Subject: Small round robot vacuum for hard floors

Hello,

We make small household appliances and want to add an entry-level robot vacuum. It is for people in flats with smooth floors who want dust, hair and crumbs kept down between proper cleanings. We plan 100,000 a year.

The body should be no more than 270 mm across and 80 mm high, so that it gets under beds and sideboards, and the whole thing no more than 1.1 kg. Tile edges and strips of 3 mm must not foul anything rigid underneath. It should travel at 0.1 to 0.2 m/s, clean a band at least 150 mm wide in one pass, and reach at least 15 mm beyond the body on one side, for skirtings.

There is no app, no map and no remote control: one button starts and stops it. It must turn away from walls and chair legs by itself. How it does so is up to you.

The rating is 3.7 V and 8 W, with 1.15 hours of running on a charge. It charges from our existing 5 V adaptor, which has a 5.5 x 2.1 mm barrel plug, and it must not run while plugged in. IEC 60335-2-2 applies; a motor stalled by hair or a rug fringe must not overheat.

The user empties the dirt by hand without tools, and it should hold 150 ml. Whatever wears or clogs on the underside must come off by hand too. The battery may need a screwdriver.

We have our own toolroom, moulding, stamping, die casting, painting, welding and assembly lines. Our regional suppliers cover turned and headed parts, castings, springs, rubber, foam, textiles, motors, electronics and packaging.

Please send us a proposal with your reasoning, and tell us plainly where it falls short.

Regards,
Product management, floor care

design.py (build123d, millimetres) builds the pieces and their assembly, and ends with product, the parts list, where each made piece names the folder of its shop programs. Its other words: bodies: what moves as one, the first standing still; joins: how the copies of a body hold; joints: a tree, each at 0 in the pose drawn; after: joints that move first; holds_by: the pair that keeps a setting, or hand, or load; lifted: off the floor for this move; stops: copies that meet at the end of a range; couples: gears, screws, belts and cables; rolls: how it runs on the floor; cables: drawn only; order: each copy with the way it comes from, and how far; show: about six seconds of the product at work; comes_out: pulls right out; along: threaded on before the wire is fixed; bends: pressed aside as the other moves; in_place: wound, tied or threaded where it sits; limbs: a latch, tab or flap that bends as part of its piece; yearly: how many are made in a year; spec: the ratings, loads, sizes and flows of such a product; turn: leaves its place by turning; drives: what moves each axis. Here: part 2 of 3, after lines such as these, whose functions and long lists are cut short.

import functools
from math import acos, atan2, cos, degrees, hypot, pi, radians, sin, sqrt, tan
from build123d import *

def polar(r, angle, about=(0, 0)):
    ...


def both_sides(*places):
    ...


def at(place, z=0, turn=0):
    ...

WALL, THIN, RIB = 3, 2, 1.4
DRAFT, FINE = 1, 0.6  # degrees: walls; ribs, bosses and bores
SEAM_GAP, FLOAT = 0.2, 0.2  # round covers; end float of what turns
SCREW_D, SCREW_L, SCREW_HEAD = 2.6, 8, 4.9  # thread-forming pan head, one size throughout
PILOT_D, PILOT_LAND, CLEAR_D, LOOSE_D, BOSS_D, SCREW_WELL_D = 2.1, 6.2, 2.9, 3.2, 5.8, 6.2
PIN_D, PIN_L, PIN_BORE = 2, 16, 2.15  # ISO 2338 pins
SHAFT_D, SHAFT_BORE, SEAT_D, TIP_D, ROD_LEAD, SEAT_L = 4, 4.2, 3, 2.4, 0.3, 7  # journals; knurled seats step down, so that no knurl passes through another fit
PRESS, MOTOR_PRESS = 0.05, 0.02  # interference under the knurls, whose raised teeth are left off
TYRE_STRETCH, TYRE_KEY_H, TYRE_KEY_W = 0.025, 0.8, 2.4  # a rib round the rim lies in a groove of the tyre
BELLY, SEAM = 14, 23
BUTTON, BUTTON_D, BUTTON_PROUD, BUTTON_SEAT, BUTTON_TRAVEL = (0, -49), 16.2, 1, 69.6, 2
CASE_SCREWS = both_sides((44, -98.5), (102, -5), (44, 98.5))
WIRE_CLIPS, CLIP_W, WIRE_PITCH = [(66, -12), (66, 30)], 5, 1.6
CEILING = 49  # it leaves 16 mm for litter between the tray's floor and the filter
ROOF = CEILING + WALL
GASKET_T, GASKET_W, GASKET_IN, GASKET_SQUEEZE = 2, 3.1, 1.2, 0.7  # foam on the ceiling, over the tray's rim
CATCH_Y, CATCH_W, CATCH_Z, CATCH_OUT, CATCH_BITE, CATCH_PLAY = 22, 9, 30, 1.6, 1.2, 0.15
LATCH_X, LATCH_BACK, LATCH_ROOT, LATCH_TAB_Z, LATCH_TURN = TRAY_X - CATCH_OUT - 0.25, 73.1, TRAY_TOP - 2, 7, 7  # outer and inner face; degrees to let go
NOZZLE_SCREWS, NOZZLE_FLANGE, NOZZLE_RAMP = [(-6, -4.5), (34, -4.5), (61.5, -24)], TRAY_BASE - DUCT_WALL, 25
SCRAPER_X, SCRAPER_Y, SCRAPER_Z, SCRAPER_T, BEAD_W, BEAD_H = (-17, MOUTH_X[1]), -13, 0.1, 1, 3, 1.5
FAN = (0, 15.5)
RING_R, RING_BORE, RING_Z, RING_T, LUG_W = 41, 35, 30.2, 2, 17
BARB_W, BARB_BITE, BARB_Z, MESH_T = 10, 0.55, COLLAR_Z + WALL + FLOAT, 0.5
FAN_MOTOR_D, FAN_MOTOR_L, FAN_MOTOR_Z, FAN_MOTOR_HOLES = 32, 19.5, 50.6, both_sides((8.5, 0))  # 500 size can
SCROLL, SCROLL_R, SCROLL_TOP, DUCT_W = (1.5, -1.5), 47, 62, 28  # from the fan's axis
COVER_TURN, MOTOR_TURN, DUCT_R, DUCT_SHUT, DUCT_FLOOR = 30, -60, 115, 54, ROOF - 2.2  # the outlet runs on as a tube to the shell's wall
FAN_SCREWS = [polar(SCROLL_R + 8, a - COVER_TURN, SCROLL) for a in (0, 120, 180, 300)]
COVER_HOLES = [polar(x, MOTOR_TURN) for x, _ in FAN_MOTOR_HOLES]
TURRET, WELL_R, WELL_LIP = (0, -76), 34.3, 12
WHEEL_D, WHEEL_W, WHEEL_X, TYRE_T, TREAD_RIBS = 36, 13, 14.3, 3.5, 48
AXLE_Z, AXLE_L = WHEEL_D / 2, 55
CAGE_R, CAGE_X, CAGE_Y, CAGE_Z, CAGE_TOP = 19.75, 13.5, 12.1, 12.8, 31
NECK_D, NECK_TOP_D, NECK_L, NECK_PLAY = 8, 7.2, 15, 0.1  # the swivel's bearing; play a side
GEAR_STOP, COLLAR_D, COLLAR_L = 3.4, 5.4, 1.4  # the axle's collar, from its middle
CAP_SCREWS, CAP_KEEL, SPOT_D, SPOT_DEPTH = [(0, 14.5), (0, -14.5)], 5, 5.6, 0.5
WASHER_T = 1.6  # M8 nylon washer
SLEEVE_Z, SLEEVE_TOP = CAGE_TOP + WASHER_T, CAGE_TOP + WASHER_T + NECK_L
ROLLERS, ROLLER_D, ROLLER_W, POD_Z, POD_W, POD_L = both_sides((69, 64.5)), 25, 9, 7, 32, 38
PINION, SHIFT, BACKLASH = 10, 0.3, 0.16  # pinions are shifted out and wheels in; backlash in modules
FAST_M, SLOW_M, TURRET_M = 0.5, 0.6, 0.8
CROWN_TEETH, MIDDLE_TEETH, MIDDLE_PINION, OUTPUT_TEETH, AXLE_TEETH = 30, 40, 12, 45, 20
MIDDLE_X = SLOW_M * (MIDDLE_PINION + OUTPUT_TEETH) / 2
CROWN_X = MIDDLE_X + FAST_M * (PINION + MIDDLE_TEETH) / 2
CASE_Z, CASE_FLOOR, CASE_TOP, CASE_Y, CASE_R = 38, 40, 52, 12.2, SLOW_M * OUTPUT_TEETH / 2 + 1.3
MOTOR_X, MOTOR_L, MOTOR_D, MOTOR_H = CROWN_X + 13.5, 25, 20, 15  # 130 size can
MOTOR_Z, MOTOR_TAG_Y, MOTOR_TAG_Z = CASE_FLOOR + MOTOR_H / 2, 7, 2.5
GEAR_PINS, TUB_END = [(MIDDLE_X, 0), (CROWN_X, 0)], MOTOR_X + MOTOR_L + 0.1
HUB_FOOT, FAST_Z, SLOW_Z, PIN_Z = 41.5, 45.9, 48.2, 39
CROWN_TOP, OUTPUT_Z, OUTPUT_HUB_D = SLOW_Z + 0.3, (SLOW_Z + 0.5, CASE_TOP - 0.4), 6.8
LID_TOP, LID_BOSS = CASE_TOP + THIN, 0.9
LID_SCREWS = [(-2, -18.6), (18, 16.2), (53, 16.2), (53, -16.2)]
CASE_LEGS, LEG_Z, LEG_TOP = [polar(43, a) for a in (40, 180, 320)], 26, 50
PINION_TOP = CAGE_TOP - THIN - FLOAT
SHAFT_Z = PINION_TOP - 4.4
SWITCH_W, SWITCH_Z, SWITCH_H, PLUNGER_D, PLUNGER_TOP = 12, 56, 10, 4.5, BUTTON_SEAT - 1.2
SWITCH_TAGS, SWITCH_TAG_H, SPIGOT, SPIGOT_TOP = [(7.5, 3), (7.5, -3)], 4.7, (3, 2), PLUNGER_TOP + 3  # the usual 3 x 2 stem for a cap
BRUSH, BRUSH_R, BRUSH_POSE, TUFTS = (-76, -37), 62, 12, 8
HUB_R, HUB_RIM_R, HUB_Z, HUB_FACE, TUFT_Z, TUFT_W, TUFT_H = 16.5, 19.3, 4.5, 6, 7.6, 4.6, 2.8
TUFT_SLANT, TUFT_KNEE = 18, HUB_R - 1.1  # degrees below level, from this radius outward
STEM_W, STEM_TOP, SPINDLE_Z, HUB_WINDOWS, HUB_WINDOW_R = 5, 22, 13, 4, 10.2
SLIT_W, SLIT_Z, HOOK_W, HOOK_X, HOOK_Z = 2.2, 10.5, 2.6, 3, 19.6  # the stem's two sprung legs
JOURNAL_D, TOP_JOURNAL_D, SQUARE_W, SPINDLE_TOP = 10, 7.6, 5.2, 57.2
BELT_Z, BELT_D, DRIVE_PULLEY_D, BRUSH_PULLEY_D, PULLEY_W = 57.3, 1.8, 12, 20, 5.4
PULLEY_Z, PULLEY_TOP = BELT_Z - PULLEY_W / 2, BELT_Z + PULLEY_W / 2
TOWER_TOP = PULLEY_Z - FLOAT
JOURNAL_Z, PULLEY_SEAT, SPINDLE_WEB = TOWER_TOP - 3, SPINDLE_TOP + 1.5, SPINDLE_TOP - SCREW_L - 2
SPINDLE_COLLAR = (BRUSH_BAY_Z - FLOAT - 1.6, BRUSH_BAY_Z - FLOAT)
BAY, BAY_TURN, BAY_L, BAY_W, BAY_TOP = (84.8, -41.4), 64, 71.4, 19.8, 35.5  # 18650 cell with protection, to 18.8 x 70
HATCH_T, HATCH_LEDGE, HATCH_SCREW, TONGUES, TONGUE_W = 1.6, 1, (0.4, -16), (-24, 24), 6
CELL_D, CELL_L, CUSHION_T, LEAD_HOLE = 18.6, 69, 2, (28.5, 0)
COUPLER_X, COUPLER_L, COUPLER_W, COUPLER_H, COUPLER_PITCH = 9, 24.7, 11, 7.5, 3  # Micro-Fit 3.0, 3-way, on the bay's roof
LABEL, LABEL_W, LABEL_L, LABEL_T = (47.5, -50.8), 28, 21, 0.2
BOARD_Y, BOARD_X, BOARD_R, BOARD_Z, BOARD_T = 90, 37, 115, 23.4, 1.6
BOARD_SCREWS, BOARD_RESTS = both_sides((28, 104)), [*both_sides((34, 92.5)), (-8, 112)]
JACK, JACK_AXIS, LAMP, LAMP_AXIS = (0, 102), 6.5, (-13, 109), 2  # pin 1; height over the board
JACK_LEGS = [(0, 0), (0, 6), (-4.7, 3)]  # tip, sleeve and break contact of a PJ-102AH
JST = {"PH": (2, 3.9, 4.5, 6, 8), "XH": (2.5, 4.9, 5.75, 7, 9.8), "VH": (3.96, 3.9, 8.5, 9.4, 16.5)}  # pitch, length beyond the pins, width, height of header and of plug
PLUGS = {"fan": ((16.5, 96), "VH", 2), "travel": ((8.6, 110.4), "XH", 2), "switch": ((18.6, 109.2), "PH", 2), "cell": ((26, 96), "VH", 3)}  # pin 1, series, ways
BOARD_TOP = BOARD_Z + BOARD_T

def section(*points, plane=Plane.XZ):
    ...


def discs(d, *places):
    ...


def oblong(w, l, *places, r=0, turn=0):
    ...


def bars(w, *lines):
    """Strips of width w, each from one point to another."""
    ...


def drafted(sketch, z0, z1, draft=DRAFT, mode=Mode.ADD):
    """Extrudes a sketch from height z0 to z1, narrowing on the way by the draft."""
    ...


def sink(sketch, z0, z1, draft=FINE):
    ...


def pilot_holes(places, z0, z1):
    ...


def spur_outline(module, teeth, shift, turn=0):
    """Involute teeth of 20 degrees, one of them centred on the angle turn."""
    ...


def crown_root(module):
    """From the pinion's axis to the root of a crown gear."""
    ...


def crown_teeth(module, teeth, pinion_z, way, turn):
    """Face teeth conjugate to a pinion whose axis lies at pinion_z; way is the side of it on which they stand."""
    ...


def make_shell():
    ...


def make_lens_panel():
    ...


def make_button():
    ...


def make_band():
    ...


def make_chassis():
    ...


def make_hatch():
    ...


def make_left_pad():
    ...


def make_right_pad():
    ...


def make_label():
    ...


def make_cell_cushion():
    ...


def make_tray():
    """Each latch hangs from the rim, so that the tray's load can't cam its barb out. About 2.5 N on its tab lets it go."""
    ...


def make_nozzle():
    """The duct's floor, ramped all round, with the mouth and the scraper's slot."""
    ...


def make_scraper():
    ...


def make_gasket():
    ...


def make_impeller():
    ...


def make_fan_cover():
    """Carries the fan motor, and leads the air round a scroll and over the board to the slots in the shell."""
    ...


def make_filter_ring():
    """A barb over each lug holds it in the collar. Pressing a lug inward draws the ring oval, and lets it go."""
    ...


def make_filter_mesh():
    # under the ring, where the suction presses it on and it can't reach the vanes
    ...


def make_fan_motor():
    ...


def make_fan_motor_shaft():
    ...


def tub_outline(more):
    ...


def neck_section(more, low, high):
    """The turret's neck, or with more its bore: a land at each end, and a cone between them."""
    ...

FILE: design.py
def make_gear_case():
    switch = (0, BUTTON[1] - TURRET[1])
    with BuildSketch() as floor:
        Circle(WELL_R + 2)
        add(tub_outline(2))
        add(discs(BOSS_D + 1, *LID_SCREWS))
        add(bars(BOSS_D + 1, *[((x, 0), (x, y)) for x, y in LID_SCREWS]))
        add(discs(SCREW_WELL_D + 5, *CASE_LEGS))
        add(bars(SCREW_WELL_D + 5, *[((0, 0), leg) for leg in CASE_LEGS]))
    with BuildPart() as p:
        drafted(floor.sketch, CASE_Z, CASE_FLOOR)
        drafted(tub_outline(THIN), CASE_FLOOR, CASE_TOP, FINE)
        drafted(discs(BOSS_D + 0.2, *LID_SCREWS), CASE_FLOOR, CASE_TOP)
        # a rib carries the turret's load from the tub to each leg
        drafted(bars(RIB + 0.2, *[((0, 0), leg) for leg in CASE_LEGS]), CASE_FLOOR, LEG_TOP, FINE)
        drafted(discs(SCREW_WELL_D + 4.2, *CASE_LEGS), CASE_FLOOR, LEG_TOP, FINE)
        sink(tub_outline(0), CASE_FLOOR, CASE_TOP, -FINE)
        # the motor's cradle
        drafted(oblong(1.6, 2 * CASE_Y + 1, (MOTOR_X - 0.9, 0)), CASE_FLOOR, MOTOR_Z, FINE)
        cheeks = [(MOTOR_X + x, side * (MOTOR_D / 2 + 1.5)) for x in (5, MOTOR_L - 5) for side in (1, -1)]
        drafted(oblong(RIB, 2.9, *cheeks), CASE_FLOOR, MOTOR_Z + 2, FINE)
        sink(oblong(6, MOTOR_D, (TUB_END + 2, 0)), MOTOR_Z, CASE_TOP, -DRAFT)
        for x, d in ((MOTOR_X - 2, 6.1), (TUB_END - 0.5, 10.2)):
            extrude(Plane.YZ.offset(x) * discs(d, (0, MOTOR_Z + 0.1)), 3, mode=Mode.SUBTRACT)
        # seats of the gear pins
        drafted(discs(5, *GEAR_PINS), CASE_FLOOR, HUB_FOOT - FLOAT / 2, FINE)
        sink(discs(PIN_D + 0.02, *GEAR_PINS), CASE_TOP, PIN_Z, 0)
        # the switch's post
        drafted(oblong(SWITCH_W + 3, SWITCH_W + 3, switch, r=1), CASE_FLOOR, SWITCH_Z + 3, FINE)
        sink(oblong(SWITCH_W - 1.6, SWITCH_W - 1.6, switch, r=1), SWITCH_Z, CASE_FLOOR)
        sink(oblong(SWITCH_W - PRESS, SWITCH_W - PRESS, switch), SWITCH_Z, SWITCH_Z + 3, 0)
        # underneath: the spigot for the well, the turret's bearing, and the legs
        drafted(discs(2 * WELL_R - 0.9), CASE_Z, CASE_Z - 1.5, 5)
        sink(discs(2 * WELL_R - 4.2), CASE_Z - 1.5, CASE_Z, 5)
        drafted(discs(NECK_D + 4.4), CASE_Z, SLEEVE_Z)
        drafted(discs(NECK_D + 3.8), CASE_FLOOR, SLEEVE_TOP)
        revolve(neck_section(NECK_PLAY, SLEEVE_Z, SLEEVE_TOP), Axis.Z, mode=Mode.SUBTRACT)
        sink(discs(NECK_D + 1), SLEEVE_Z, SLEEVE_Z + 0.6, 45)
        drafted(discs(SCREW_WELL_D + 3.6, *CASE_LEGS), CASE_Z, LEG_Z)
        sink(discs(SCREW_WELL_D, *CASE_LEGS), LEG_Z + THIN, LEG_TOP, -FINE)
        sink(discs(LOOSE_D, *CASE_LEGS), LEG_Z, LEG_Z + THIN, 0)
        pilot_holes(LID_SCREWS, CASE_TOP, CASE_FLOOR + 1)
    return p.part


def make_gear_lid():
    top, middle = MOTOR_Z + MOTOR_H / 2, (MOTOR_X + MOTOR_L / 2, 0)
    with BuildSketch() as outline:
        add(tub_outline(THIN))
        add(discs(BOSS_D + 1, *LID_SCREWS))
        add(bars(BOSS_D + 1, *[((x, 0), (x, y)) for x, y in LID_SCREWS]))
    with BuildPart() as p:
        drafted(outline.sketch, CASE_TOP, LID_TOP, 0)
        drafted(oblong(MOTOR_L + 3.6, MOTOR_D + 4, middle, r=2), LID_TOP, top + THIN)
        sink(oblong(MOTOR_L + 0.4, MOTOR_D + 0.4, middle), CASE_TOP, top, DRAFT)
        extrude(Plane.YZ.offset(MOTOR_X + MOTOR_L) * discs(10.4, (0, MOTOR_Z)), 3, mode=Mode.SUBTRACT)
        drafted(discs(5, *GEAR_PINS), LID_TOP, PIN_Z + PIN_L + 1.4)
        drafted(discs(5, GEAR_PINS[1]), CASE_TOP, CROWN_TOP + FLOAT)  # it keeps the crown gear down
        for pin, mouth in zip(GEAR_PINS, (CASE_TOP, CROWN_TOP + FLOAT)):
            sink(discs(PIN_D + 0.02, pin), mouth, PIN_Z + PIN_L + 0.1, 0)
            sink(discs(PIN_D + 0.7, pin), mouth, mouth + 0.35, 45)
        drafted(discs(OUTPUT_HUB_D + 3.6), CASE_TOP, CASE_TOP - LID_BOSS)
        sink(discs(OUTPUT_HUB_D + 0.3), CASE_TOP - LID_BOSS, LID_TOP, 0)
        sink(discs(OUTPUT_HUB_D + 1.1), CASE_TOP - LID_BOSS, CASE_TOP - LID_BOSS + 0.4, 45)
        sink(discs(LOOSE_D, *LID_SCREWS), CASE_TOP, LID_TOP, 0)
    return p.part


def shaft_seat(d, z0, z1, tight=PRESS, relief=0.5):
    """A press seat through a hub, entered at z0. A long hub is wider on that side, by the relief."""
    way = 1 if z1 > z0 else -1
    start = z0 + way * max(abs(z1 - z0) - SEAT_L, 0)
    if start != z0:
        sink(discs(d + relief), start, z0, -DRAFT)
    sink(discs(d + 0.5), start, start + 0.3 * way, 45)
    sink(discs(d - tight), start, z1, 0)


def make_motor_pinion():
    with BuildPart() as p:
        extrude(spur_outline(FAST_M, PINION, SHIFT), 5)
        shaft_seat(PIN_D, 0, 5, MOTOR_PRESS)
    return p.part


def make_crown_gear():
    root = MOTOR_Z - crown_root(FAST_M)
    back = root - 1.4
    with BuildPart() as p:
        drafted(discs(1.2 * FAST_M * CROWN_TEETH), root, back, 0)
        crown_teeth(FAST_M, CROWN_TEETH, MOTOR_Z, -1, 180 / CROWN_TEETH)
        drafted(spur_outline(FAST_M, PINION, SHIFT, 180 / PINION), root, CROWN_TOP, 0)
        drafted(discs(5), back, HUB_FOOT, 0)  # the mesh thrusts it against the case
        sink(discs(PIN_BORE), CASE_FLOOR, CASE_TOP, 0)
    return p.part


def make_middle_gear():
    with BuildPart() as p:
        drafted(spur_outline(FAST_M, MIDDLE_TEETH, -SHIFT), FAST_Z, SLOW_Z, 0)
        drafted(spur_outline(SLOW_M, MIDDLE_PINION, SHIFT, 180 / MIDDLE_PINION), SLOW_Z, OUTPUT_Z[1], 0)
        drafted(discs(5), FAST_Z, HUB_FOOT)
        sink(discs(PIN_BORE), CASE_FLOOR, CASE_TOP, 0)
    return p.part


def make_output_gear():
    """It lies on the swivel's sleeve, and hangs the turret there when the robot is lifted. Its hub runs in the lid."""
    low, high = OUTPUT_Z
    with BuildPart() as p:
        drafted(spur_outline(SLOW_M, OUTPUT_TEETH, -SHIFT), low, high, 0)
        sink(discs(SLOW_M * OUTPUT_TEETH - 5.4), high, low + 1.8, 5)
        drafted(discs(NECK_TOP_D + 2.4), low, SLEEVE_TOP + FLOAT, 0)
        drafted(discs(OUTPUT_HUB_D + 0.05), low + 1.8, LID_TOP + FLOAT, FINE)
        shaft_seat(SEAT_D, SLEEVE_TOP + FLOAT, LID_TOP + FLOAT)
    return p.part


def make_travel_motor():
    """A 130 can with its shaft along +z from the front face, flats toward x."""
    with BuildSketch() as can:
        Circle(MOTOR_D / 2)
        Rectangle(MOTOR_H, MOTOR_D, mode=Mode.INTERSECT)
    with BuildPart() as p:
        extrude(can.sketch, -MOTOR_L)
        drafted(discs(6), 0, 1.6, 0)
        drafted(discs(10), -MOTOR_L, -MOTOR_L - 2, 0)
        drafted(oblong(2, 0.4, (MOTOR_TAG_Z, MOTOR_TAG_Y), (MOTOR_TAG_Z, -MOTOR_TAG_Y)), -MOTOR_L, -MOTOR_L - 3, 0)
        sink(discs(PIN_D + 0.04), 2, -MOTOR_L + 1, 0)
    return p.part


def make_travel_motor_shaft():
    with BuildPart() as p:
        drafted(discs(PIN_D), 1.1 - MOTOR_L, 9.5, 0)
        chamfer(p.edges().filter_by(GeomType.CIRCLE), 0.2)
    return p.part


def make_rod(d, length, lead):
    with BuildPart() as p:
        extrude(discs(d), length)
        chamfer(p.edges().filter_by(GeomType.CIRCLE), lead)
    return p.part


def shaft_profile(start, *steps):
    """A stepped shaft from one end of its axis to the other. Each step is a diameter, and the z at which it ends."""
    starts = [start, *[end for _, end in steps]]
    first, *between, last = [(d / 2, z) for (d, end), begin in zip(steps, starts) for z in (begin, end)]
    return [(0, start), (first[0] - ROD_LEAD, start), (first[0], start + ROD_LEAD), *between, (last[0], last[1] - ROD_LEAD), (last[0] - ROD_LEAD, last[1]), (0, last[1])]


def drive_shaft_profile():
    """Pinion, output gear and pulley are each pressed home on a shoulder."""
    return shaft_profile(SHAFT_Z, (SEAT_D, PINION_TOP), (SHAFT_D, SLEEVE_TOP + FLOAT), (SEAT_D, PULLEY_Z), (TIP_D, PULLEY_TOP))


def axle_profile():
    """The wheels are pressed home on its shoulders, and the gear on its collar."""
    shoulder = WHEEL_X + WHEEL_W - SEAT_L
    return shaft_profile(-AXLE_L / 2, (SEAT_D, -shoulder), (SHAFT_D, -GEAR_STOP), (COLLAR_D, COLLAR_L - GEAR_STOP), (SHAFT_D, shoulder), (SEAT_D, AXLE_L / 2))


def make_drive_shaft():
    with BuildPart() as p:
        revolve(section(*drive_shaft_profile()), Axis.Z)
    return p.part


def make_axle():
    with BuildPart() as p:
        revolve(section(*axle_profile()), Axis.Z)
    return p.part


def pulley_rim(pitch_d, bore):
    """The section of a pulley for the round belt, which lies in a V of 90 degrees."""
    low, high, root = PULLEY_Z, PULLEY_TOP, pitch_d / 2 - BELT_D / sqrt(2) + 0.25
    rim, lip = pitch_d / 2 + 0.8, pitch_d / 2 + 0.8 - root + 0.25
    return section((bore / 2, low), (rim, low), (rim, BELT_Z - lip), (root, BELT_Z - 0.25), (root, BELT_Z + 0.25),
                   (rim, BELT_Z + lip), (rim, high), (bore / 2, high))


def make_drive_pulley():
    with BuildPart() as p:
        revolve(pulley_rim(DRIVE_PULLEY_D, 1), Axis.Z)
        shaft_seat(TIP_D, PULLEY_Z, PULLEY_TOP)
    return p.part


def make_belt():
    span = hypot(BRUSH[0] - TURRET[0], BRUSH[1] - TURRET[1])
    small, large = DRIVE_PULLEY_D / 2, BRUSH_PULLEY_D / 2
    wrap = degrees(acos((small - large) / span))
    with BuildPart() as p:
        with BuildLine() as path:
            near = ThreePointArc(polar(small, wrap), (-small, 0), polar(small, -wrap))
            far = ThreePointArc(polar(large, -wrap, (span, 0)), (span + large, 0), polar(large, wrap, (span, 0)))
            Line(near @ 1, far @ 0)
            Line(far @ 1, near @ 0)
        for run in path.edges():
            sweep(Plane(run @ 0, x_dir=(0, 0, 1), z_dir=run % 0) * discs(BELT_D), run)
    return p.part


# ---------------------------------------------------------------- turret and wheels
def cage_outline():
    with BuildSketch() as s:
        Circle(CAGE_R)
        Rectangle(2 * CAGE_X, 2 * CAGE_R, mode=Mode.INTERSECT)
    return s.sketch


def axle_slot():
    with BuildSketch(Plane.YZ) as s:
        with Locations((0, AXLE_Z - 0.08)):
            Circle(SHAFT_BORE / 2)
            Polygon((-SHAFT_BORE / 2, 0), (-SHAFT_BORE / 2 - 0.35, -6), (SHAFT_BORE / 2 + 0.35, -6), (SHAFT_BORE / 2, 0), align=None)
    return s.sketch


def make_turret_cage():
    with BuildPart() as p:
        drafted(cage_outline(), CAGE_Z, CAGE_Z + THIN, 0)
        drafted(oblong(2 * CAGE_X, 2 * CAGE_Y, r=2), CAGE_Z + THIN, CAGE_TOP, FINE)
        drafted(discs(BOSS_D, *CAP_SCREWS), CAGE_Z + THIN, CAGE_Z + SCREW_L, FINE)
        sink(oblong(2 * (CAGE_X - 2), 2 * (CAGE_Y - THIN), r=1), CAGE_Z, CAGE_TOP - THIN)
        revolve(neck_section(0, CAGE_TOP, SLEEVE_TOP - 0.2), Axis.Z)
        sink(discs(SHAFT_BORE - 0.05), CAGE_TOP - THIN, SLEEVE_TOP, -FINE)
        extrude(axle_slot(), CAGE_R, both=True, mode=Mode.SUBTRACT)
        pilot_holes(CAP_SCREWS, CAGE_Z, CAGE_Z + SCREW_L)
    return p.part


def make_turret_cap():
    face = CAGE_Z - THIN
    keel = lambda wall: section((-11.8 + 1.7 * wall, face), (-3.8 + wall / 3, CAP_KEEL + wall), (3.8 - wall / 3, CAP_KEEL + wall), (11.8 - 1.7 * wall, face),
                                (11.9 - 1.7 * wall, CAGE_Z), (-11.9 + 1.7 * wall, CAGE_Z), plane=Plane.YZ)
    with BuildPart() as room:
        extrude(keel(1.6), CAGE_X, both=True)
        drafted(oblong(2 * (CAGE_X - 2), 2 * CAGE_R), CAGE_Z, CAP_KEEL, mode=Mode.INTERSECT)
    with BuildPart() as p:
        extrude(keel(0), CAGE_X, both=True)
        drafted(oblong(2 * CAGE_X, 2 * CAGE_R), face, CAP_KEEL, mode=Mode.INTERSECT)
        drafted(cage_outline(), face, CAGE_Z, 0)
        add(room.part, mode=Mode.SUBTRACT)
        drafted(oblong(1.6, SHAFT_D + 0.1, *both_sides((CAGE_X - 1, 0))), CAGE_Z, AXLE_Z - SHAFT_D / 2 - 0.15)  # they close the axle's slots
        sink(discs(CLEAR_D, *CAP_SCREWS), face, CAGE_Z, 0)
        sink(discs(SPOT_D, *CAP_SCREWS), face - 1, face + SPOT_DEPTH, 5)
    return p.part


def make_turret_pinion():
    with BuildPart() as p:
        drafted(spur_outline(TURRET_M, PINION, SHIFT), SHAFT_Z, PINION_TOP, 0)
        shaft_seat(SEAT_D, PINION_TOP, SHAFT_Z)
    return p.part


def make_axle_gear():
    """The crown gear on the axle; z runs along the axle from its middle."""
    root, end = -crown_root(TURRET_M), 2.1 + FLOAT - CAGE_X
    with BuildPart() as p:
        drafted(discs(1.2 * TURRET_M * AXLE_TEETH), root, root - THIN, 0)
        crown_teeth(TURRET_M, AXLE_TEETH, 0, -1, 180 / AXLE_TEETH)
        drafted(discs(SHAFT_D + 4), root - THIN, end)
        drafted(discs(SHAFT_D + 4), root, -GEAR_STOP)
        shaft_seat(SHAFT_D, -GEAR_STOP, end)
    return p.part


def rim_line(r):
    """The wheel's rim, or the tyre's bore, across its width: drafted both ways from the rib in its middle."""
    side = [(r - WHEEL_W / 2 * tan(radians(DRAFT)), 0), (r, (WHEEL_W - TYRE_KEY_W) / 2 - 0.4), (r + TYRE_KEY_H, (WHEEL_W - TYRE_KEY_W) / 2)]
    return [*side, *[(x, WHEEL_W - z) for x, z in reversed(side)]]


def make_drive_wheel():
    """z runs outward along the axle from the inner face."""
    rim, hub = WHEEL_D / 2 - TYRE_T, CAGE_X + FLOAT - WHEEL_X
    with BuildPart() as p:
        revolve(section((0, 0), *rim_line(rim), (0, WHEEL_W)), Axis.Z)
        sink(discs(2 * rim - 3.6), 0, WHEEL_W - 2)
        drafted(bars(RIB, *[((0, 0), polar(rim - 1.5, a)) for a in range(0, 360, 60)]), WHEEL_W - 2, 3, FINE)
        drafted(discs(7.6), WHEEL_W - 2, hub, FINE)
        shaft_seat(SEAT_D, hub, WHEEL_W, relief=SHAFT_BORE - SEAT_D)
    return p.part


def make_tyre():
    r, bore = WHEEL_D / 2, (WHEEL_D / 2 - TYRE_T) * (1 - TYRE_STRETCH)
    with BuildPart() as p:
        revolve(section((r - 0.6, 0), (r, 0.6), (r, WHEEL_W - 0.6), (r - 0.6, WHEEL_W), *reversed(rim_line(bore))), Axis.Z)
        with BuildSketch() as grooves:
            with PolarLocations(r, TREAD_RIBS, start_angle=180 / TREAD_RIBS):
                RegularPolygon(0.5, 4)
        extrude(amount=WHEEL_W, mode=Mode.SUBTRACT)
    return p.part


def make_trailing_wheel():
    r, half, hub = ROLLER_D / 2, ROLLER_W / 2, ROLLER_W / 2 + 0.9
    with BuildPart() as p:
        with BuildSketch(Plane.XZ):
            with BuildLine():
                side = Polyline((PIN_BORE / 2, 0), (PIN_BORE / 2, hub), (2.7, hub), (2.9, THIN / 2), (r - 2.8, THIN / 2), (r - 2.6, half), (r - 1.6, half))
                crown = ThreePointArc(side @ 1, (r - 0.5, half - 1.8), (r, 0))
                mirror([side, crown], Plane.XZ)
            make_face()
        revolve(axis=Axis.Z)
    return p.part


# ---------------------------------------------------------------- side brush
def hook_window(turn, reach=JOURNAL_D):
    """A window in the spindle for a hook of the brush's stem. Each of the four faces has one, so the brush latches whichever way it goes in."""
    with BuildPart() as p:
        drafted(oblong(reach, HOOK_W + 0.4, polar(1.6 + reach / 2, turn), turn=turn), HOOK_Z, STEM_TOP + FLOAT, 0)
    return p.part


def make_brush_spindle():
    (under, over), shoulder, low, high = SPINDLE_COLLAR, TOWER_TOP + FLOAT, JOURNAL_D / 2, TOP_JOURNAL_D / 2
    profile = [(0, SPINDLE_Z), (low, SPINDLE_Z), (low + 0.1, under), (low + 2, under), (low + 2, over), (low, over), (low - 0.05, STEM_TOP + 1),
               (low - 0.8, STEM_TOP + 3), (high, JOURNAL_Z), (high - 0.04, shoulder), (0, shoulder)]
    with BuildPart() as p:
        revolve(section(*profile), Axis.Z)
        drafted(oblong(SQUARE_W, SQUARE_W, r=0.8), shoulder, SPINDLE_TOP, 0)
        sink(oblong(STEM_W + 0.2, STEM_W + 0.2, r=0.8), SPINDLE_Z, STEM_TOP + 0.5)
        add([hook_window(turn) for turn in range(0, 360, 90)], mode=Mode.SUBTRACT)
        sink(discs(4.4), STEM_TOP, SPINDLE_WEB)
        pilot_holes([(0, 0)], SPINDLE_TOP, SPINDLE_WEB)
    return p.part


def make_brush_pulley():
    low, high, web = PULLEY_Z, PULLEY_TOP, SPINDLE_TOP + 0.1
    with BuildSketch() as pockets:
        Circle(BRUSH_PULLEY_D / 2 - 2.8)
        Circle(4.9, mode=Mode.SUBTRACT)
        add(bars(RIB, ((-9, 0), (9, 0)), ((0, -9), (0, 9))), mode=Mode.SUBTRACT)
    with BuildPart() as p:
        revolve(pulley_rim(BRUSH_PULLEY_D, CLEAR_D), Axis.Z)
        sink(oblong(SQUARE_W + 0.15, SQUARE_W + 0.15, r=0.8), low, web, 0)
        sink(discs(SCREW_WELL_D + 0.6), high, PULLEY_SEAT, DRAFT)
        sink(pockets.sketch, high, low + 1.6, DRAFT)
    return p.part


def tuft_seat(r):
    """The height of a tuft's underside where it leaves the hub, slanting down."""
    return TUFT_Z + (HUB_R + 0.1 - r) * tan(radians(TUFT_SLANT))


def tuft_roof(r):
    return TUFT_Z + TUFT_H + (TUFT_KNEE - r) * tan(radians(TUFT_SLANT))


def make_brush_hub():
    top = TUFT_Z + TUFT_H
    profile = [(0, HUB_FACE), (12.8, HUB_FACE), (HUB_R - 0.9, HUB_Z), (HUB_R, HUB_Z), (HUB_R + 0.1, TUFT_Z), (HUB_RIM_R, TUFT_Z), (HUB_RIM_R - 0.05, top),
               (HUB_R - 1, top), (HUB_R - 1.1, TUFT_Z), (5.2, TUFT_Z), (5.1, SPINDLE_Z), (0, SPINDLE_Z)]
    inner, outer = TUFT_KNEE - 1, HUB_RIM_R + 1
    with BuildPart() as notch:
        extrude(section((inner, top), (inner, tuft_seat(inner)), (HUB_R + 0.1, TUFT_Z), (outer, TUFT_Z), (outer, top)), TUFT_W / 2, both=True)
    with BuildSketch() as windows:
        with PolarLocations(HUB_WINDOW_R, HUB_WINDOWS, start_angle=180 / TUFTS):
            Rectangle(3.8, 5)
    pips = [polar(HUB_RIM_R - 1.3, k * 360 / TUFTS + side * 11) for k in range(TUFTS) for side in (1, -1)]
    with BuildPart() as p:
        revolve(section(*profile), Axis.Z)
        with PolarLocations(0, TUFTS):
            add(notch.part, mode=Mode.SUBTRACT)
        sink(windows.sketch, HUB_Z, TUFT_Z, 0)
        sink(oblong(STEM_W + 0.25, STEM_W + 0.25, r=0.8), HUB_FACE, SPINDLE_Z)
        sink(oblong(2 * HOOK_X + 0.5, HOOK_W + 0.5), HUB_FACE, SPINDLE_Z)
        drafted(discs(1.4, *pips), TUFT_Z, TUFT_Z - 0.5, 20)
    return p.part


def make_brush_ring():
    """Welded on the hub, over the tufts' roots. A wedge in each notch holds the tuft down at its slant."""
    low, end = TUFT_Z + TUFT_H, HUB_RIM_R - 0.3
    with BuildPart() as wedge:
        extrude(section((TUFT_KNEE, low), (end, tuft_roof(end)), (end, low)), TUFT_W / 2 - 0.15, both=True)
    with BuildPart() as p:
        revolve(section((5.3, low), (HUB_RIM_R - 0.05, low), (HUB_RIM_R - 0.05, low + 1), (HUB_RIM_R - 0.6, low + 1.6), (5.3, low + 1.6)), Axis.Z)
        revolve(section((HUB_R - 4.4, low), (HUB_R - 4.3, TUFT_Z + 0.3), (HUB_R - 3.25, TUFT_Z + 0.3), (HUB_R - 3.25, low)), Axis.Z)
        with PolarLocations(0, TUFTS):
            add(wedge.part)
    return p.part

def make_brush_centre():
    """Its square stem turns the hub, and hooks into the spindle on ramps of 45 degrees: the brush pulls off by hand."""
    face, neck = HUB_Z - 0.4, STEM_W + 2 * (SPINDLE_Z - HUB_FACE) * tan(radians(FINE))
    profile = [(0, face + 0.5), (2.6, face + 0.5), (2.7, face), (3.7, face), (3.8, face + 0.5), (5.3, face + 0.5), (5.4, face),
               (7.3, face), (7.7, face + 0.4), (7.7, HUB_FACE), (0, HUB_FACE)]
    hook = [(HOOK_X - 0.7, HOOK_Z - 0.2), (HOOK_X, HOOK_Z + 0.5), (HOOK_X, HOOK_Z + 0.9), (HOOK_X - 0.7, STEM_TOP)]
    with BuildPart() as p:
        revolve(section(*profile), Axis.Z)
        drafted(oblong(neck, neck, r=0.9), HUB_FACE, STEM_TOP, FINE)
        extrude(section(*hook, *[(-x, z) for x, z in reversed(hook)]), HOOK_W / 2, both=True)
        sink(oblong(SLIT_W, 2 * STEM_W), SLIT_Z, STEM_TOP, -FINE)
        sink(discs(SLIT_W - 0.2), SLIT_Z, HUB_FACE + 0.3)
    return p.part


def make_tuft():
    """Nylon filaments, fused at the root. Free, their tips would stand 7 mm below the floor, which bends them up."""
    head, end = TUFT_KNEE - 0.3, HUB_RIM_R - 0.3
    neck = [(head, tuft_seat(head)), (end, tuft_seat(end)), (end, tuft_roof(end)), (TUFT_KNEE, tuft_roof(TUFT_KNEE)), (head, tuft_roof(TUFT_KNEE))]
    with BuildPart() as p:
        drafted(oblong(head - HUB_R + 3.2, TUFT_W + 1.6, ((head + HUB_R - 3.2) / 2, 0)), TUFT_Z, TUFT_Z + TUFT_H, 0)
        extrude(section(*neck), TUFT_W / 2, both=True)
        strands = []
        for row in range(3):
            for k in range(7 - row % 2):
                across = k - (6 - row % 2) / 2
                root = Vector(end - 0.5, across * 0.64, tuft_seat(end - 0.5) + 0.45 + row * 0.7)
                tip = Vector(*polar(BRUSH_R - row * 0.8, across * (1.5 + 0.22 * row)), 0.3 + row * 0.55)
                heading = (tip - root).project_to_plane(Plane.XY).normalized() - Vector(0, 0, tan(radians(TUFT_SLANT)))
                bend = Edge.make_tangent_arc(root, heading, tip)
                strands.append(Solid.sweep(Face.make_rect(0.5, 0.5, Plane(root, x_dir=bend.normal(), z_dir=heading)), bend))
        add(strands)
    return p.part


# ---------------------------------------------------------------- board and bought parts
def make_board():
    with BuildPart() as p:
        with BuildSketch():
            Circle(BOARD_R)
            with Locations((0, BOARD_Y)):
                Rectangle(2 * BOARD_X, BOARD_R, align=(Align.CENTER, Align.MIN), mode=Mode.INTERSECT)
            add(discs(2.7, *BOARD_SCREWS), mode=Mode.SUBTRACT)
            add(discs(1.6, *[(JACK[0] + x, JACK[1] + y) for x, y in JACK_LEGS]), mode=Mode.SUBTRACT)
            add(discs(1.7, *[(x + way * JST["VH"][0], y) for (x, y), series, ways in PLUGS.values() if series == "VH" for way in range(ways)]), mode=Mode.SUBTRACT)
        extrude(amount=BOARD_T)
    return p.part


def make_socket():
    """PJ-102AH socket for a 5.5 x 2.1 barrel plug, its mouth toward +y."""
    with BuildPart() as p:
        drafted(oblong(9, 3.5, (0, 11.95)), 0, 11, 0)
        drafted(oblong(9, 11, (0, 4.7)), 0, JACK_AXIS, 0)
        extrude(Plane.XZ.offset(0.8) * discs(8, (0, JACK_AXIS)), -11)
        extrude(Plane.XZ.offset(-13.7) * discs(6.3, (0, JACK_AXIS)), 10, mode=Mode.SUBTRACT)
        extrude(Plane.XZ.offset(-3) * discs(2, (0, JACK_AXIS)), -9)
    return p.part


def make_plug(name):
    """A JST header with the lead's housing in it, from pin 1 along +x."""
    _, series, ways = PLUGS[name]
    pitch, beyond, width, header, height = JST[series]
    length = (ways - 1) * pitch
    with BuildPart() as p:
        drafted(oblong(length + beyond, width, (length / 2, -0.5)), 0, header, 0)
        drafted(oblong(length + beyond - 1, width - 1.6, (length / 2, -0.5)), header, height, 0)
    return p.part


def make_coupler():
    """The in-line connector of the cell's lead, which draws it out through the bay when the cell is changed."""
    with BuildPart() as p:
        drafted(oblong(COUPLER_L, COUPLER_W), 0, COUPLER_H - 2, 0)
        drafted(oblong(COUPLER_L / 2, COUPLER_W / 2), COUPLER_H - 2, COUPLER_H, 0)
    return p.part


def make_switch():
    with BuildPart() as p:
        drafted(oblong(SWITCH_W, SWITCH_W), 0, SWITCH_H - 3, 0)
        drafted(oblong(4, 2.4, *SWITCH_TAGS), SWITCH_TAG_H - 0.2, SWITCH_TAG_H + 0.2, 0)
        drafted(discs(PLUNGER_D + 3), SWITCH_H - 3, SWITCH_H, 0)
        sink(discs(PLUNGER_D + 0.1), SWITCH_H, SWITCH_H - 4 - BUTTON_TRAVEL, 0)
    return p.part


def make_switch_plunger():
    with BuildPart() as p:
        drafted(discs(PLUNGER_D), SWITCH_H - 4, PLUNGER_TOP - SWITCH_Z, 0)
        drafted(oblong(*SPIGOT), PLUNGER_TOP - SWITCH_Z, SPIGOT_TOP - SWITCH_Z, 0)
    return p.part


def make_cell():
    return make_rod(CELL_D, CELL_L, 0.5)


def make_pin():
    return make_rod(PIN_D, PIN_L, 0.2)


def make_thrust_washer():
    with BuildPart() as p:
        revolve(section((4.2, 0), (8, 0), (8, WASHER_T), (4.2, WASHER_T)), Axis.Z)
    return p.part


def make_pan_screw(d, length, head, high, point):
    profile = [(0, -length), (d / 2 - point / 2, -length), (d / 2, point - length), (d / 2, 0), (head / 2, 0), (head / 2, high * 0.55), (head / 3, high), (0, high)]
    with BuildPart() as p:
        revolve(section(*profile), Axis.Z)
        sink(bars(0.6, ((-1.3, 0), (1.3, 0)), ((0, -1.3), (0, 1.3))), high, high - 1.1, 0)
    return p.part


def make_screw():
    return make_pan_screw(SCREW_D, SCREW_L, SCREW_HEAD, 2.16, 2.08)


def make_motor_screw():
    return make_pan_screw(2.5, 5, 5, 2.1, 0.3)


UP, ALONG_X = Rotation(180, 0, 0), Rotation(0, 90, 0)
ON_TURRET, ON_FAN, ON_BRUSH, ON_BAY = at(TURRET), at(FAN), at(BRUSH, 0, BRUSH_POSE), at(BAY, 0, BAY_TURN)
ON_COVER, ON_FAN_MOTOR = at(FAN, 0, COVER_TURN), at(FAN, FAN_MOTOR_Z, COVER_TURN + MOTOR_TURN)
ON_MOTOR = ON_TURRET * Location((MOTOR_X, 0, MOTOR_Z), (0, -90, 0))
ON_AXLE = [at(TURRET, AXLE_Z, turn) * ALONG_X for turn in (0, 180)]
CELL_Z, COUPLER_Z = BELLY + HATCH_T + CELL_D / 2, BAY_TOP + THIN + 2.8

if __name__ == "__main__":
    screw, motor_screw, pin, tuft = make_screw(), make_motor_screw(), make_pin(), make_tuft()
    wheel, tyre, roller = make_drive_wheel(), make_tyre(), make_trailing_wheel()
    assembly = Compound(children=[
        Location() * make_chassis(),  # Chassis-1
        Location() * make_shell(),  # Shell-1
        Location() * make_lens_panel(),  # Lens panel-1
        Location() * make_band(),  # Front band-1
        at(BUTTON) * make_button(),  # Button-1
        *[at(place, ROOF - THIN) * UP * screw for place in CASE_SCREWS],  # Shell screw
        Location() * make_left_pad(),  # Left cloth pad-1
        Location() * make_right_pad(),  # Right cloth pad-1
        at(LABEL, BELLY - LABEL_T) * make_label(),  # Rating label-1
        ON_BAY * make_hatch(),  # Battery hatch-1
        ON_BAY * at(HATCH_SCREW, BELLY + SPOT_DEPTH) * UP * screw,  # Hatch screw-1
        ON_BAY * at((-CELL_L / 2, 0), CELL_Z) * ALONG_X * make_cell(),  # Battery-1
        ON_BAY * at((0, 0), BAY_TOP - CUSHION_T) * make_cell_cushion(),  # Cell cushion-1
        ON_BAY * at((COUPLER_X, 0), BAY_TOP + THIN) * make_coupler(),  # Battery coupler-1
        Location() * make_tray(),  # Dust tray-1
        Location() * make_nozzle(),  # Floor nozzle-1
        *[at(place, NOZZLE_FLANGE) * UP * screw for place in NOZZLE_SCREWS],  # Nozzle screw
        at((SCRAPER_X[0], SCRAPER_Y)) * make_scraper(),  # Floor scraper-1
        at((0, 0), CEILING - GASKET_T) * make_gasket(),  # Tray gasket-1
        ON_COVER * make_fan_cover(),  # Fan cover-1
        *[ON_COVER * at(place, SCROLL_TOP + THIN) * screw for place in FAN_SCREWS],  # Fan cover screw
        ON_FAN_MOTOR * make_fan_motor(),  # Fan motor-1
        ON_FAN_MOTOR * make_fan_motor_shaft(),  # Fan motor shaft-1
        *[ON_COVER * at(place, FAN_MOTOR_Z - THIN) * UP * motor_screw for place in COVER_HOLES],  # Motor screw
        ON_FAN * make_impeller(),  # Impeller-1
        ON_FAN * make_filter_ring(),  # Filter ring-1
        at(FAN, RING_Z - MESH_T) * make_filter_mesh(),  # Filter mesh-1
        ON_TURRET * make_gear_case(),  # Gear case-1
        *[ON_TURRET * at(place, LEG_Z + THIN) * screw for place in CASE_LEGS],  # Gear case screw
        ON_TURRET * make_gear_lid(),  # Gear case lid-1
        *[ON_TURRET * at(place, LID_TOP) * screw for place in LID_SCREWS],  # Lid screw
        ON_MOTOR * make_travel_motor(),  # Travel motor-1
        ON_MOTOR * make_travel_motor_shaft(),  # Travel motor shaft-1
        ON_MOTOR * at((0, 0), 2.5) * make_motor_pinion(),  # Motor pinion-1
        ON_TURRET * at((CROWN_X, 0)) * make_crown_gear(),  # Crown gear-1
        ON_TURRET * at((MIDDLE_X, 0)) * make_middle_gear(),  # Middle gear-1
        *[ON_TURRET * at(place, PIN_Z) * pin for place in GEAR_PINS],  # Gear pin
        ON_TURRET * make_output_gear(),  # Output gear-1
        ON_TURRET * make_drive_shaft(),  # Drive shaft-1
        ON_TURRET * make_drive_pulley(),  # Drive pulley-1
        ON_TURRET * make_turret_pinion(),  # Turret pinion-1
        at(TURRET, CAGE_TOP) * make_thrust_washer(),  # Thrust washer-1
        ON_TURRET * make_turret_cage(),  # Turret cage-1
        ON_TURRET * make_turret_cap(),  # Turret cap-1
        *[ON_TURRET * at(place, CAGE_Z - THIN + SPOT_DEPTH) * UP * screw for place in CAP_SCREWS],  # Cap screw
        ON_AXLE[0] * make_axle(),  # Axle-1
        ON_AXLE[0] * make_axle_gear(),  # Axle gear-1
        *[side * at((0, 0), WHEEL_X) * wheel for side in ON_AXLE],  # Drive wheel
        *[side * at((0, 0), WHEEL_X) * tyre for side in ON_AXLE],  # Tyre
        *[at(place, ROLLER_D / 2) * ALONG_X * roller for place in ROLLERS],  # Trailing wheel
        *[at(place, ROLLER_D / 2) * ALONG_X * at((0, 0), -PIN_L / 2) * pin for place in ROLLERS],  # Wheel pin
        at(TURRET, BELT_Z, degrees(atan2(BRUSH[1] - TURRET[1], BRUSH[0] - TURRET[0]))) * make_belt(),  # Brush belt-1
        ON_BRUSH * make_brush_spindle(),  # Brush spindle-1
        ON_BRUSH * make_brush_pulley(),  # Brush pulley-1
        at(BRUSH, PULLEY_SEAT) * screw,  # Pulley screw-1
        ON_BRUSH * make_brush_hub(),  # Brush hub-1
        ON_BRUSH * make_brush_ring(),  # Brush ring-1
        ON_BRUSH * make_brush_centre(),  # Brush centre-1
        *[ON_BRUSH * at((0, 0), 0, k * 360 / TUFTS) * tuft for k in range(TUFTS)],  # Bristle tuft
        at(BUTTON, SWITCH_Z) * make_switch(),  # Power switch-1
        at(BUTTON, SWITCH_Z) * make_switch_plunger(),  # Switch plunger-1
        at((0, 0), BOARD_Z) * make_board(),  # Power board-1
        *[at(place, BOARD_TOP) * screw for place in BOARD_SCREWS],  # Board screw
        at(JACK, BOARD_TOP) * make_socket(),  # Charging socket-1
        at(PLUGS["travel"][0], BOARD_TOP) * make_plug("travel"),  # Lead plug-1
        at(PLUGS["fan"][0], BOARD_TOP) * make_plug("fan"),  # Fan plug-1
        at(PLUGS["switch"][0], BOARD_TOP) * make_plug("switch"),  # Switch plug-1
        at(PLUGS["cell"][0], BOARD_TOP) * make_plug("cell"),  # Battery plug-1
    ])


def made(folder, material, finish, **more):
    return {"folder": folder, "material": material, "finish": finish, **more}


WHITE, BLACK, TURQUOISE, NATURAL = "#f1f1f8 plastic", "#1d1d20 plastic", "#8fd8e2 plastic", "#f0eee4 plastic"
ACETAL, WIRE_STEEL = "acetal (POM)", "cold-heading steel C10C"
TAPPING = {"bought": f"TAPPING {SCREW_D}x{SCREW_L}"}
DOWEL = {"bought": f"ISO2338 {PIN_D}x{PIN_L}"}
TRAVEL_MOTOR = "brushed DC motor, 130 size, 3.7 V 1.5 W, 7500 rpm loaded, knurled 2 mm shaft, with suppression capacitor"
FAN_MOTOR = "brushed DC motor, 500 size, 3.7 V 4 W, 8000 rpm loaded, knurled 2 mm shaft, with suppression capacitor"
SWITCH = "latching push switch 12 x 12, 30 V 3 A, with return spring and 3 x 2 stem"

pieces = {
    "Chassis": made("chassis", "ABS", BLACK),
    "Shell": made("shell", "ABS", WHITE),
    "Lens panel": made("lens_panel", "ABS", TURQUOISE),
    "Front band": made("band", "ABS", TURQUOISE),
    "Button": made("button", "ABS", TURQUOISE),
    "Left cloth pad": made("left_pad", "TPE", BLACK),
    "Right cloth pad": made("right_pad", "TPE", BLACK),
    "Rating label": made("label", "PET", "white plastic"),
    "Battery hatch": made("hatch", "ABS", BLACK),
    "Cell cushion": made("cell_cushion", "foam", "black rubber"),
    "Dust tray": made("tray", "ABS", BLACK),
    "Floor nozzle": made("nozzle", "ABS", BLACK),
    "Floor scraper": made("scraper", "rubber EPDM", "black rubber"),
    "Tray gasket": made("gasket", "foam", "black rubber"),
    "Fan cover": made("fan_cover", "ABS", BLACK),
    "Impeller": made("impeller", "ABS", "#bfe6ea plastic"),
    "Filter ring": made("filter_ring", "ABS", "#bfe6ea plastic"),
    "Filter mesh": made("filter_mesh", "fabric", "clear"),
    "Gear case": made("gear_case", "ABS", BLACK),
    "Gear case lid": made("gear_lid", ACETAL, BLACK),
    "Motor pinion": made("motor_pinion", ACETAL, NATURAL),
    "Crown gear": made("crown_gear", "PA6", NATURAL),
    "Middle gear": made("middle_gear", ACETAL, NATURAL),
    "Output gear": made("output_gear", "PA6", NATURAL),
    "Drive shaft": made("drive_shaft", WIRE_STEEL, "nickel"),
    "Drive pulley": made("drive_pulley", ACETAL, NATURAL),
    "Turret pinion": made("turret_pinion", ACETAL, NATURAL),
    "Turret cage": made("turret_cage", ACETAL, BLACK),
    "Turret cap": made("turret_cap", "ABS", BLACK),
    "Axle": made("axle", WIRE_STEEL, "nickel"),
    "Axle gear": made("axle_gear", "PA6", NATURAL),
    "Drive wheel": made("drive_wheel", "ABS", BLACK),
    "Tyre": made("tyre", "TPE", "black rubber"),
    "Trailing wheel": made("trailing_wheel", ACETAL, BLACK),
    "Brush spindle": made("brush_spindle", ACETAL, BLACK),
    "Brush pulley": made("brush_pulley", ACETAL, BLACK),
    "Brush hub": made("brush_hub", "ABS", BLACK),
    "Brush ring": made("brush_ring", "ABS", BLACK),
    "Brush centre": made("brush_centre", ACETAL, "#6b6b6e plastic"),
    "Power board": made("board", "FR4", "green"),
    **{name: TAPPING for name in ("Shell screw", "Hatch screw", "Fan cover screw", "Gear case screw", "Lid screw", "Cap screw", "Pulley screw", "Board screw", "Nozzle screw")},
    "Motor screw": {"bought": "ISO7045 M2.5x5 with locking patch"},
    "Gear pin": DOWEL,
    "Wheel pin": DOWEL,
    "Thrust washer": {"bought": "NYLON M8"},
    "Battery": {"bought": "18650 lithium-ion cell 3.7 V 2.6 Ah with protection circuit, NTC thermistor and lead", "finish": "#9a6cc0 plastic", "grams": 48},
    "Travel motor": {"bought": TRAVEL_MOTOR, "finish": "zinc steel", "grams": 16},
    "Travel motor shaft": {"bought": TRAVEL_MOTOR, "finish": "steel", "material": "steel", "grams": 1},
    "Fan motor": {"bought": FAN_MOTOR, "finish": "zinc steel", "grams": 46,
                  "threads": [{"male": False, "d": 2.5, "pitch": 0.45, "from": [x, y, 0], "to": [x, y, 4]} for x, y in FAN_MOTOR_HOLES]},
    "Fan motor shaft": {"bought": FAN_MOTOR, "finish": "steel", "material": "steel", "grams": 1},
    "Brush belt": {"bought": "round NBR belt 1.8 x 190 inside, 70 Shore A", "finish": "#e0a030 rubber", "material": "rubber", "grams": 0.6},
    "Bristle tuft": {"bought": "nylon bristle tuft, 0.2 mm filament, 48 long, fused root set at 18 degrees", "finish": "black plastic", "material": "PA6", "grams": 0.4, "flexible": True},
    "Power switch": {"bought": SWITCH, "finish": "white plastic", "grams": 2},
    "Switch plunger": {"bought": SWITCH, "finish": "white plastic", "grams": 0.2},
    "Charging socket": {"bought": "PJ-102AH barrel socket 5.5 x 2.1 with break contact, 24 V 5 A", "finish": "black plastic", "grams": 1.5},
    "Lead plug": {"bought": "JST XH 2-way header and plug, 3 A", "finish": "white plastic", "grams": 0.5},
    "Fan plug": {"bought": "JST VH 2-way header and plug, 10 A", "finish": "white plastic", "grams": 1.5},
    "Switch plug": {"bought": "JST PH 2-way header and plug, 2 A", "finish": "white plastic", "grams": 0.3},
    "Battery coupler": {"bought": "Molex Micro-Fit 3.0 3-way in-line connector, plug and receptacle, 6 A", "finish": "black plastic", "grams": 1.8},
    "Battery plug": {"bought": "JST VH 3-way header and plug, 10 A", "finish": "white plastic", "grams": 2.1},
}


def copies(name, count):
    return [f"{name}-{k + 1}" for k in range(count)]


def hinge(name, on, moves, place, z, axis):
    return {"name": name, "type": "hinge", "on": on, "moves": moves, "at": [*place, z], "axis": axis}


def put(names, way=None, travel=None):
    return {"put": names if isinstance(names, list) else [names], **({"from": way, "travel": travel} if way else {})}


def wire(colour, points, d=1.3):
    """A wire through the points: 24 AWG, or 22 AWG at a diameter of 1.5."""
    spots = [Vector(p) for p in points]
    legs = [(b - a).normalized() for a, b in zip(spots, spots[1:])]
    headings = [(a + b).normalized() for a, b in zip([legs[0], *legs], [*legs, legs[-1]])]
    return {"d": d, "finish": f"{colour} plastic", "through": [["frame", list(p), list(h)] for p, h in zip(spots, headings)]}


def into_plug(plug, way, heading, z):
    """The end of a wire that runs level at the height z, along the heading, and bends down into its way of a plug."""
    (x, y), series, _ = PLUGS[plug]
    pitch, *_, height = JST[series]
    pin, r = (x + way * pitch, y - 0.5), 5
    bend = [(*polar(r * (sin(radians(a)) - 1), heading, pin), z - r * (1 - cos(radians(a)))) for a in range(0, 91, 30)]
    return [(*polar(-r - 2.5, heading, pin), z), *bend, (*pin, BOARD_TOP + height)]


def over_bay(way, *places):
    """Points in the upright plane of one way of the coupler: along the bay, and over the coupler's axis."""
    return [(ON_BAY * Pos(x, COUPLER_PITCH * (1 - way), COUPLER_Z + z)).position for x, z in places]


def over_roof(lane, level):
    """Through both clips on the tray's roof, and down between the battery plug and the shell's post."""
    x, z = lane * WIRE_PITCH, ROOF + 1.5 + level * WIRE_PITCH
    return [*[(cx + x, cy, z) for cx, cy in WIRE_CLIPS], (61 + x, 62, z), (47 + x, 80, z), (39.5 + x, 91, z), (35.5 + x, 101 + x / 2, z - 0.5)]


def cell_lead(way):
    """A quarter turn from the cell, through the bay's roof to the coupler."""
    r = COUPLER_Z - CELL_Z - CELL_D / 2
    return over_bay(way, *[polar(r, angle, (COUPLER_X + COUPLER_L / 2, -r)) for angle in range(0, 91, 15)])


def cell_wire(way):
    """From the coupler, in a bight that lets it come out with the cell."""
    x, side = COUPLER_X - COUPLER_L / 2, COUPLER_PITCH * (way - 1)
    bight = over_bay(way, (x, 0), (x - 4, 0), (x - 8.3, 1.8), (x - 10, 6), (x - 8.3, 10.2), (x - 4, 12), (20, 12))
    return [*bight, (92 + side, -5, ROOF + 6.5), (80 + side, 30 + side / 2, ROOF + 7), (56 + side, 62 + side, ROOF + 7), (40 + side, 78 + side / 2, ROOF + 6.5),
            *into_plug("cell", way, 110, ROOF + 5.5)]


def fan_wire(way):
    """From the motor's tags over the cover, and along the side of its outlet."""
    x, z = 11 * way - 5.5, FAN_MOTOR_L + 0.8
    tags = [(ON_FAN_MOTOR * Pos(x, y, z)).position for y in (12, 18)]
    return [*tags, (21 + 4 * way, 50 - 3 * way, SCROLL_TOP + 5), (28 + 3.5 * way, 66, SCROLL_TOP + 3.5), (25.8 + 4 * way, 78, SCROLL_TOP + 0.5),
            *into_plug("fan", way, 90 + COVER_TURN, ROOF + 7)]


def travel_wire(way):
    x, y, z = MOTOR_X + MOTOR_L + 2.5, TURRET[1] + MOTOR_TAG_Y * (1 - 2 * way), MOTOR_Z + MOTOR_TAG_Z
    r = 4.5 + 2.5 * way
    turn = [(*polar(r, angle, (x, y + r)), z) for angle in range(-90, 16 - 15 * way, 15)]
    inward = [(77.5, -65, z + 1), (73.5, -56, z + 1)] if way else [(72, -56, z)]
    return [*turn, *inward, (67.5 + 2 * way, -40, ROOF + 4), *over_roof(way, 1), (29 + way, 107.8 + 1.6 * way, ROOF + 1.5),
            *into_plug("travel", way, 170 + 15 * way, ROOF - 1 - 2.5 * way)]


def switch_wire(way):
    (x, y), z = SWITCH_TAGS[way], SWITCH_Z + SWITCH_TAG_H
    return [(x + 1.5, BUTTON[1] + y, z), (x + 8, BUTTON[1] + y, z), (48, -43 + y / 3, ROOF + 6), (62 + WIRE_PITCH * way, -30, ROOF + 3),
            *over_roof(way - 1, 0), *into_plug("switch", way, 150 + 12 * way, ROOF - 4)]


X, Y, Z = [1, 0, 0], [0, 1, 0], [0, 0, 1]
RIGHT, FRONT, BELOW = [-1, 0, 0], [0, -1, 0], [0, 0, -1]
ON_BOARD = ["Charging socket-1", "Battery plug-1", "Fan plug-1", "Lead plug-1", "Switch plug-1"]
HATCH_EDGE = list((ON_BAY * Pos(0, BAY_W / 2 - 0.1, BELLY)).position)
TRAVEL_RATIO = CROWN_TEETH / PINION * MIDDLE_TEETH / PINION * OUTPUT_TEETH / MIDDLE_PINION * AXLE_TEETH / PINION  # 90
WHEEL_SPEED = 7500 / TRAVEL_RATIO * 6  # degrees a second: 0.16 m/s
SHAFT_RATIO = TRAVEL_RATIO * PINION / AXLE_TEETH
MOTOR_RATED, MOTOR_STALL, GEAR_YIELD = 0.00104, 0.00347, 0.8  # N m at 0.4 A and at 1.3 A; three greased stages

product = {
    "name": "Round robot vacuum cleaner",
    "yearly": 100000,
    "pieces": pieces,
    "bodies": {
        "frame": ["Chassis-1"],
        "turret": ["Turret cage-1", "Turret cap-1", *copies("Cap screw", 2)],
        "axle": ["Axle-1", "Axle gear-1", *copies("Drive wheel", 2), *copies("Tyre", 2)],
        "shaft": ["Drive shaft-1", "Turret pinion-1", "Output gear-1", "Drive pulley-1"],
        "middle gear": ["Middle gear-1"],
        "crown gear": ["Crown gear-1"],
        "travel rotor": ["Travel motor shaft-1", "Motor pinion-1"],
        "brush": ["Brush spindle-1", "Brush pulley-1", "Pulley screw-1", "Brush hub-1", "Brush ring-1", "Brush centre-1", *copies("Bristle tuft", TUFTS)],
        "impeller": ["Fan motor shaft-1", "Impeller-1"],
        "left trailing wheel": ["Trailing wheel-1"],
        "right trailing wheel": ["Trailing wheel-2"],
        "button": ["Button-1", "Switch plunger-1"],
        "tray": ["Dust tray-1", "Floor nozzle-1", "Floor scraper-1", *copies("Nozzle screw", 3)],
    },
    "joins": [
        # the two trims are located by pegs and tabs, and solvent-cemented
        ["Lens panel-1", "Shell-1", "glue"],
        ["Front band-1", "Shell-1", "glue"],
        ["Left cloth pad-1", "Chassis-1", "press"],
        ["Right cloth pad-1", "Chassis-1", "press"],
        ["Rating label-1", "Chassis-1", "glue"],
        ["Cell cushion-1", "Chassis-1", "glue"],
        ["Battery coupler-1", "Chassis-1", "rests"],  # between its leads
        ["Tray gasket-1", "Chassis-1", "glue"],
        ["Filter ring-1", "Chassis-1", "snap"],
        ["Filter mesh-1", "Filter ring-1", "glue"],
        ["Impeller-1", "Fan motor shaft-1", "press"],
        ["Motor pinion-1", "Travel motor shaft-1", "press"],
        *[[name, "Drive shaft-1", "press"] for name in ("Turret pinion-1", "Output gear-1", "Drive pulley-1")],
        *[[name, "Axle-1", "press"] for name in ("Axle gear-1", *copies("Drive wheel", 2))],
        # the tyres are stretched on over their ribs
        *[[tyre, wheel, "press"] for tyre, wheel in zip(copies("Tyre", 2), copies("Drive wheel", 2))],
        *[[pin, "Chassis-1", "press"] for pin in copies("Wheel pin", 2)],
        ["Brush ring-1", "Brush hub-1", "weld"],  # ultrasonic
        ["Brush centre-1", "Brush spindle-1", "snap"],
        ["Power switch-1", "Gear case-1", "press"],  # a light fit; the button shuts it in on its ledge
        ["Button-1", "Switch plunger-1", "press"],
        # of each plug only the header is soldered; the lead's housing pulls out of it
        *[[name, "Power board-1", "solder"] for name in ON_BOARD],
    ],
    "joints": [
        # A differential: blocked, the turret swings round with the shaft; running straight, the shaft turns in it and drives the wheels.
        # The turret's neck runs in the gear case, greased like the gears; its swivel is counted from the shaft
        hinge("shaft", "frame", "shaft", TURRET, CASE_TOP, Z),
        hinge("swivel", "shaft", "turret", TURRET, CAGE_TOP, Z),
        hinge("wheels", "turret", "axle", TURRET, AXLE_Z, X),
        hinge("middle gear", "frame", "middle gear", (MIDDLE_X, TURRET[1]), FAST_Z, Z),
        hinge("crown gear", "frame", "crown gear", (CROWN_X, TURRET[1]), MOTOR_Z, Z),
        hinge("travel rotor", "frame", "travel rotor", (MOTOR_X, TURRET[1]), MOTOR_Z, X),
        hinge("brush", "frame", "brush", BRUSH, STEM_TOP, Z),
        hinge("fan", "frame", "impeller", FAN, FAN_MOTOR_Z, Z),
        hinge("left trailing wheel", "frame", "left trailing wheel", ROLLERS[0], ROLLER_D / 2, X),
        hinge("right trailing wheel", "frame", "right trailing wheel", ROLLERS[1], ROLLER_D / 2, X),
        {"name": "button", "type": "slide", "on": "frame", "moves": "button", "at": [*BUTTON, BUTTON_SEAT], "axis": BELOW, "range": [0, BUTTON_TRAVEL],
         "holds_by": ["Switch plunger-1", "Power switch-1"]},
        {"name": "tray", "type": "slide", "on": "frame", "moves": "tray", "at": [*FAN, BELLY], "axis": BELOW, "range": [0, 41], "comes_out": True, "lifted": True,
         "holds_by": ["Dust tray-1", "Chassis-1"], "after": {"left latch": LATCH_TURN, "right latch": LATCH_TURN}},
    ],
    "limbs": [{"name": f"{name} latch", "of": "Dust tray-1", "at": [side * (LATCH_BACK + 0.5), CATCH_Y, LATCH_ROOT - 3], "axis": [0, side, 0], "range": [0, LATCH_TURN],
               "box": [[side * LATCH_X - 3, CATCH_Y - CATCH_W / 2 - 1, LATCH_TAB_Z - 1], [side * LATCH_X + 3, CATCH_Y + CATCH_W / 2 + 1, LATCH_ROOT - 3]]}
              for name, side in (("left", 1), ("right", -1))],
    "bends": [*[[tuft, "Dust tray-1"] for tuft in copies("Bristle tuft", 2)], ["Bristle tuft-1", "Floor nozzle-1"]],  # the two tufts that lie under the tray
    "stops": [
        {"joint": "button", "at": 0, "between": ["Button-1", "Shell-1"]},
        {"joint": "button", "at": BUTTON_TRAVEL, "between": ["Switch plunger-1", "Power switch-1"]},
        {"joint": "tray", "at": 0, "between": ["Dust tray-1", "Chassis-1"]},
    ],
    "couples": [
        {"follows": "wheels", "drive": "swivel", "ratio": -PINION / AXLE_TEETH, "between": ["Axle gear-1", "Turret pinion-1"]},
        {"follows": "middle gear", "drive": "shaft", "ratio": -OUTPUT_TEETH / MIDDLE_PINION, "between": ["Middle gear-1", "Output gear-1"]},
        {"follows": "crown gear", "drive": "middle gear", "ratio": -MIDDLE_TEETH / PINION, "between": ["Crown gear-1", "Middle gear-1"]},
        {"follows": "travel rotor", "drive": "crown gear", "ratio": CROWN_TEETH / PINION, "between": ["Motor pinion-1", "Crown gear-1"]},
        {"follows": "brush", "drive": "shaft", "between": ["Brush pulley-1", "Drive pulley-1"], "belt": "Brush belt-1"},
    ],
    "drives": [
        {"joint": "shaft", "by": ["Travel motor-1", "Travel motor shaft-1"], "rated": round(MOTOR_RATED * SHAFT_RATIO * GEAR_YIELD, 4),
         "peak": round(MOTOR_STALL * SHAFT_RATIO * GEAR_YIELD, 3), "speed": WHEEL_SPEED * AXLE_TEETH / PINION},
        {"joint": "fan", "by": ["Fan motor-1", "Fan motor shaft-1"], "rated": 0.0025, "peak": 0.012, "speed": 48000},
    ],
    "rolls": {"along": FRONT, "wheels": [["wheels", "Tyre-1"], ["left trailing wheel", "Trailing wheel-1"], ["right trailing wheel", "Trailing wheel-2"]], "driven_by": "wheels"},
    # Rails. Cell, 3.7 V, 1.5 A mean and 4.8 A for a moment at the start: 22 AWG, coupler (6 A), battery plug (10 A), 2.6 A fuse, MOSFET (10 mOhm).
    # Fan motor, 1.1 A and 4 A stalled: its own fuse, which holds 1.5 A and trips at 3 A, fan plug (10 A), 22 AWG.
    # Travel motor, 0.4 A and 1.3 A stalled: its own fuse, which holds 0.5 A and trips at 1 A, lead plug (3 A), 24 AWG.
    # The power switch and the socket's break contact lie in series in the MOSFET's gate line (1 mA): either one stops both motors.
    # Charging socket, 5 V, 0.6 A: fuse, diode and clamp, then the charger. The cell's third wire is its thermistor.
    "cables": [
        *[wire(colour, run(way), 1.5) for run in (cell_lead, cell_wire) for way, colour in enumerate(("red", "black", "white"))],
        *[wire(colour, fan_wire(way), 1.5) for way, colour in enumerate(("yellow", "green"))],
        *[wire(colour, travel_wire(way)) for way, colour in enumerate(("green", "white"))],
        *[wire("red", switch_wire(way)) for way in range(2)],
    ],
    "order": [
        {"group": "axle", "steps": [
            put("Axle-1"), put("Axle gear-1", RIGHT, 40),
            {"group": "left wheel", "steps": [put("Drive wheel-1"), put("Tyre-1", RIGHT, 16)]}, put("@left wheel", X, 16),
            {"group": "right wheel", "steps": [put("Drive wheel-2"), put("Tyre-2", X, 16)]}, put("@right wheel", RIGHT, 16)]},
        {"group": "shaft", "steps": [put("Drive shaft-1"), put("Turret pinion-1", BELOW, 10)]},
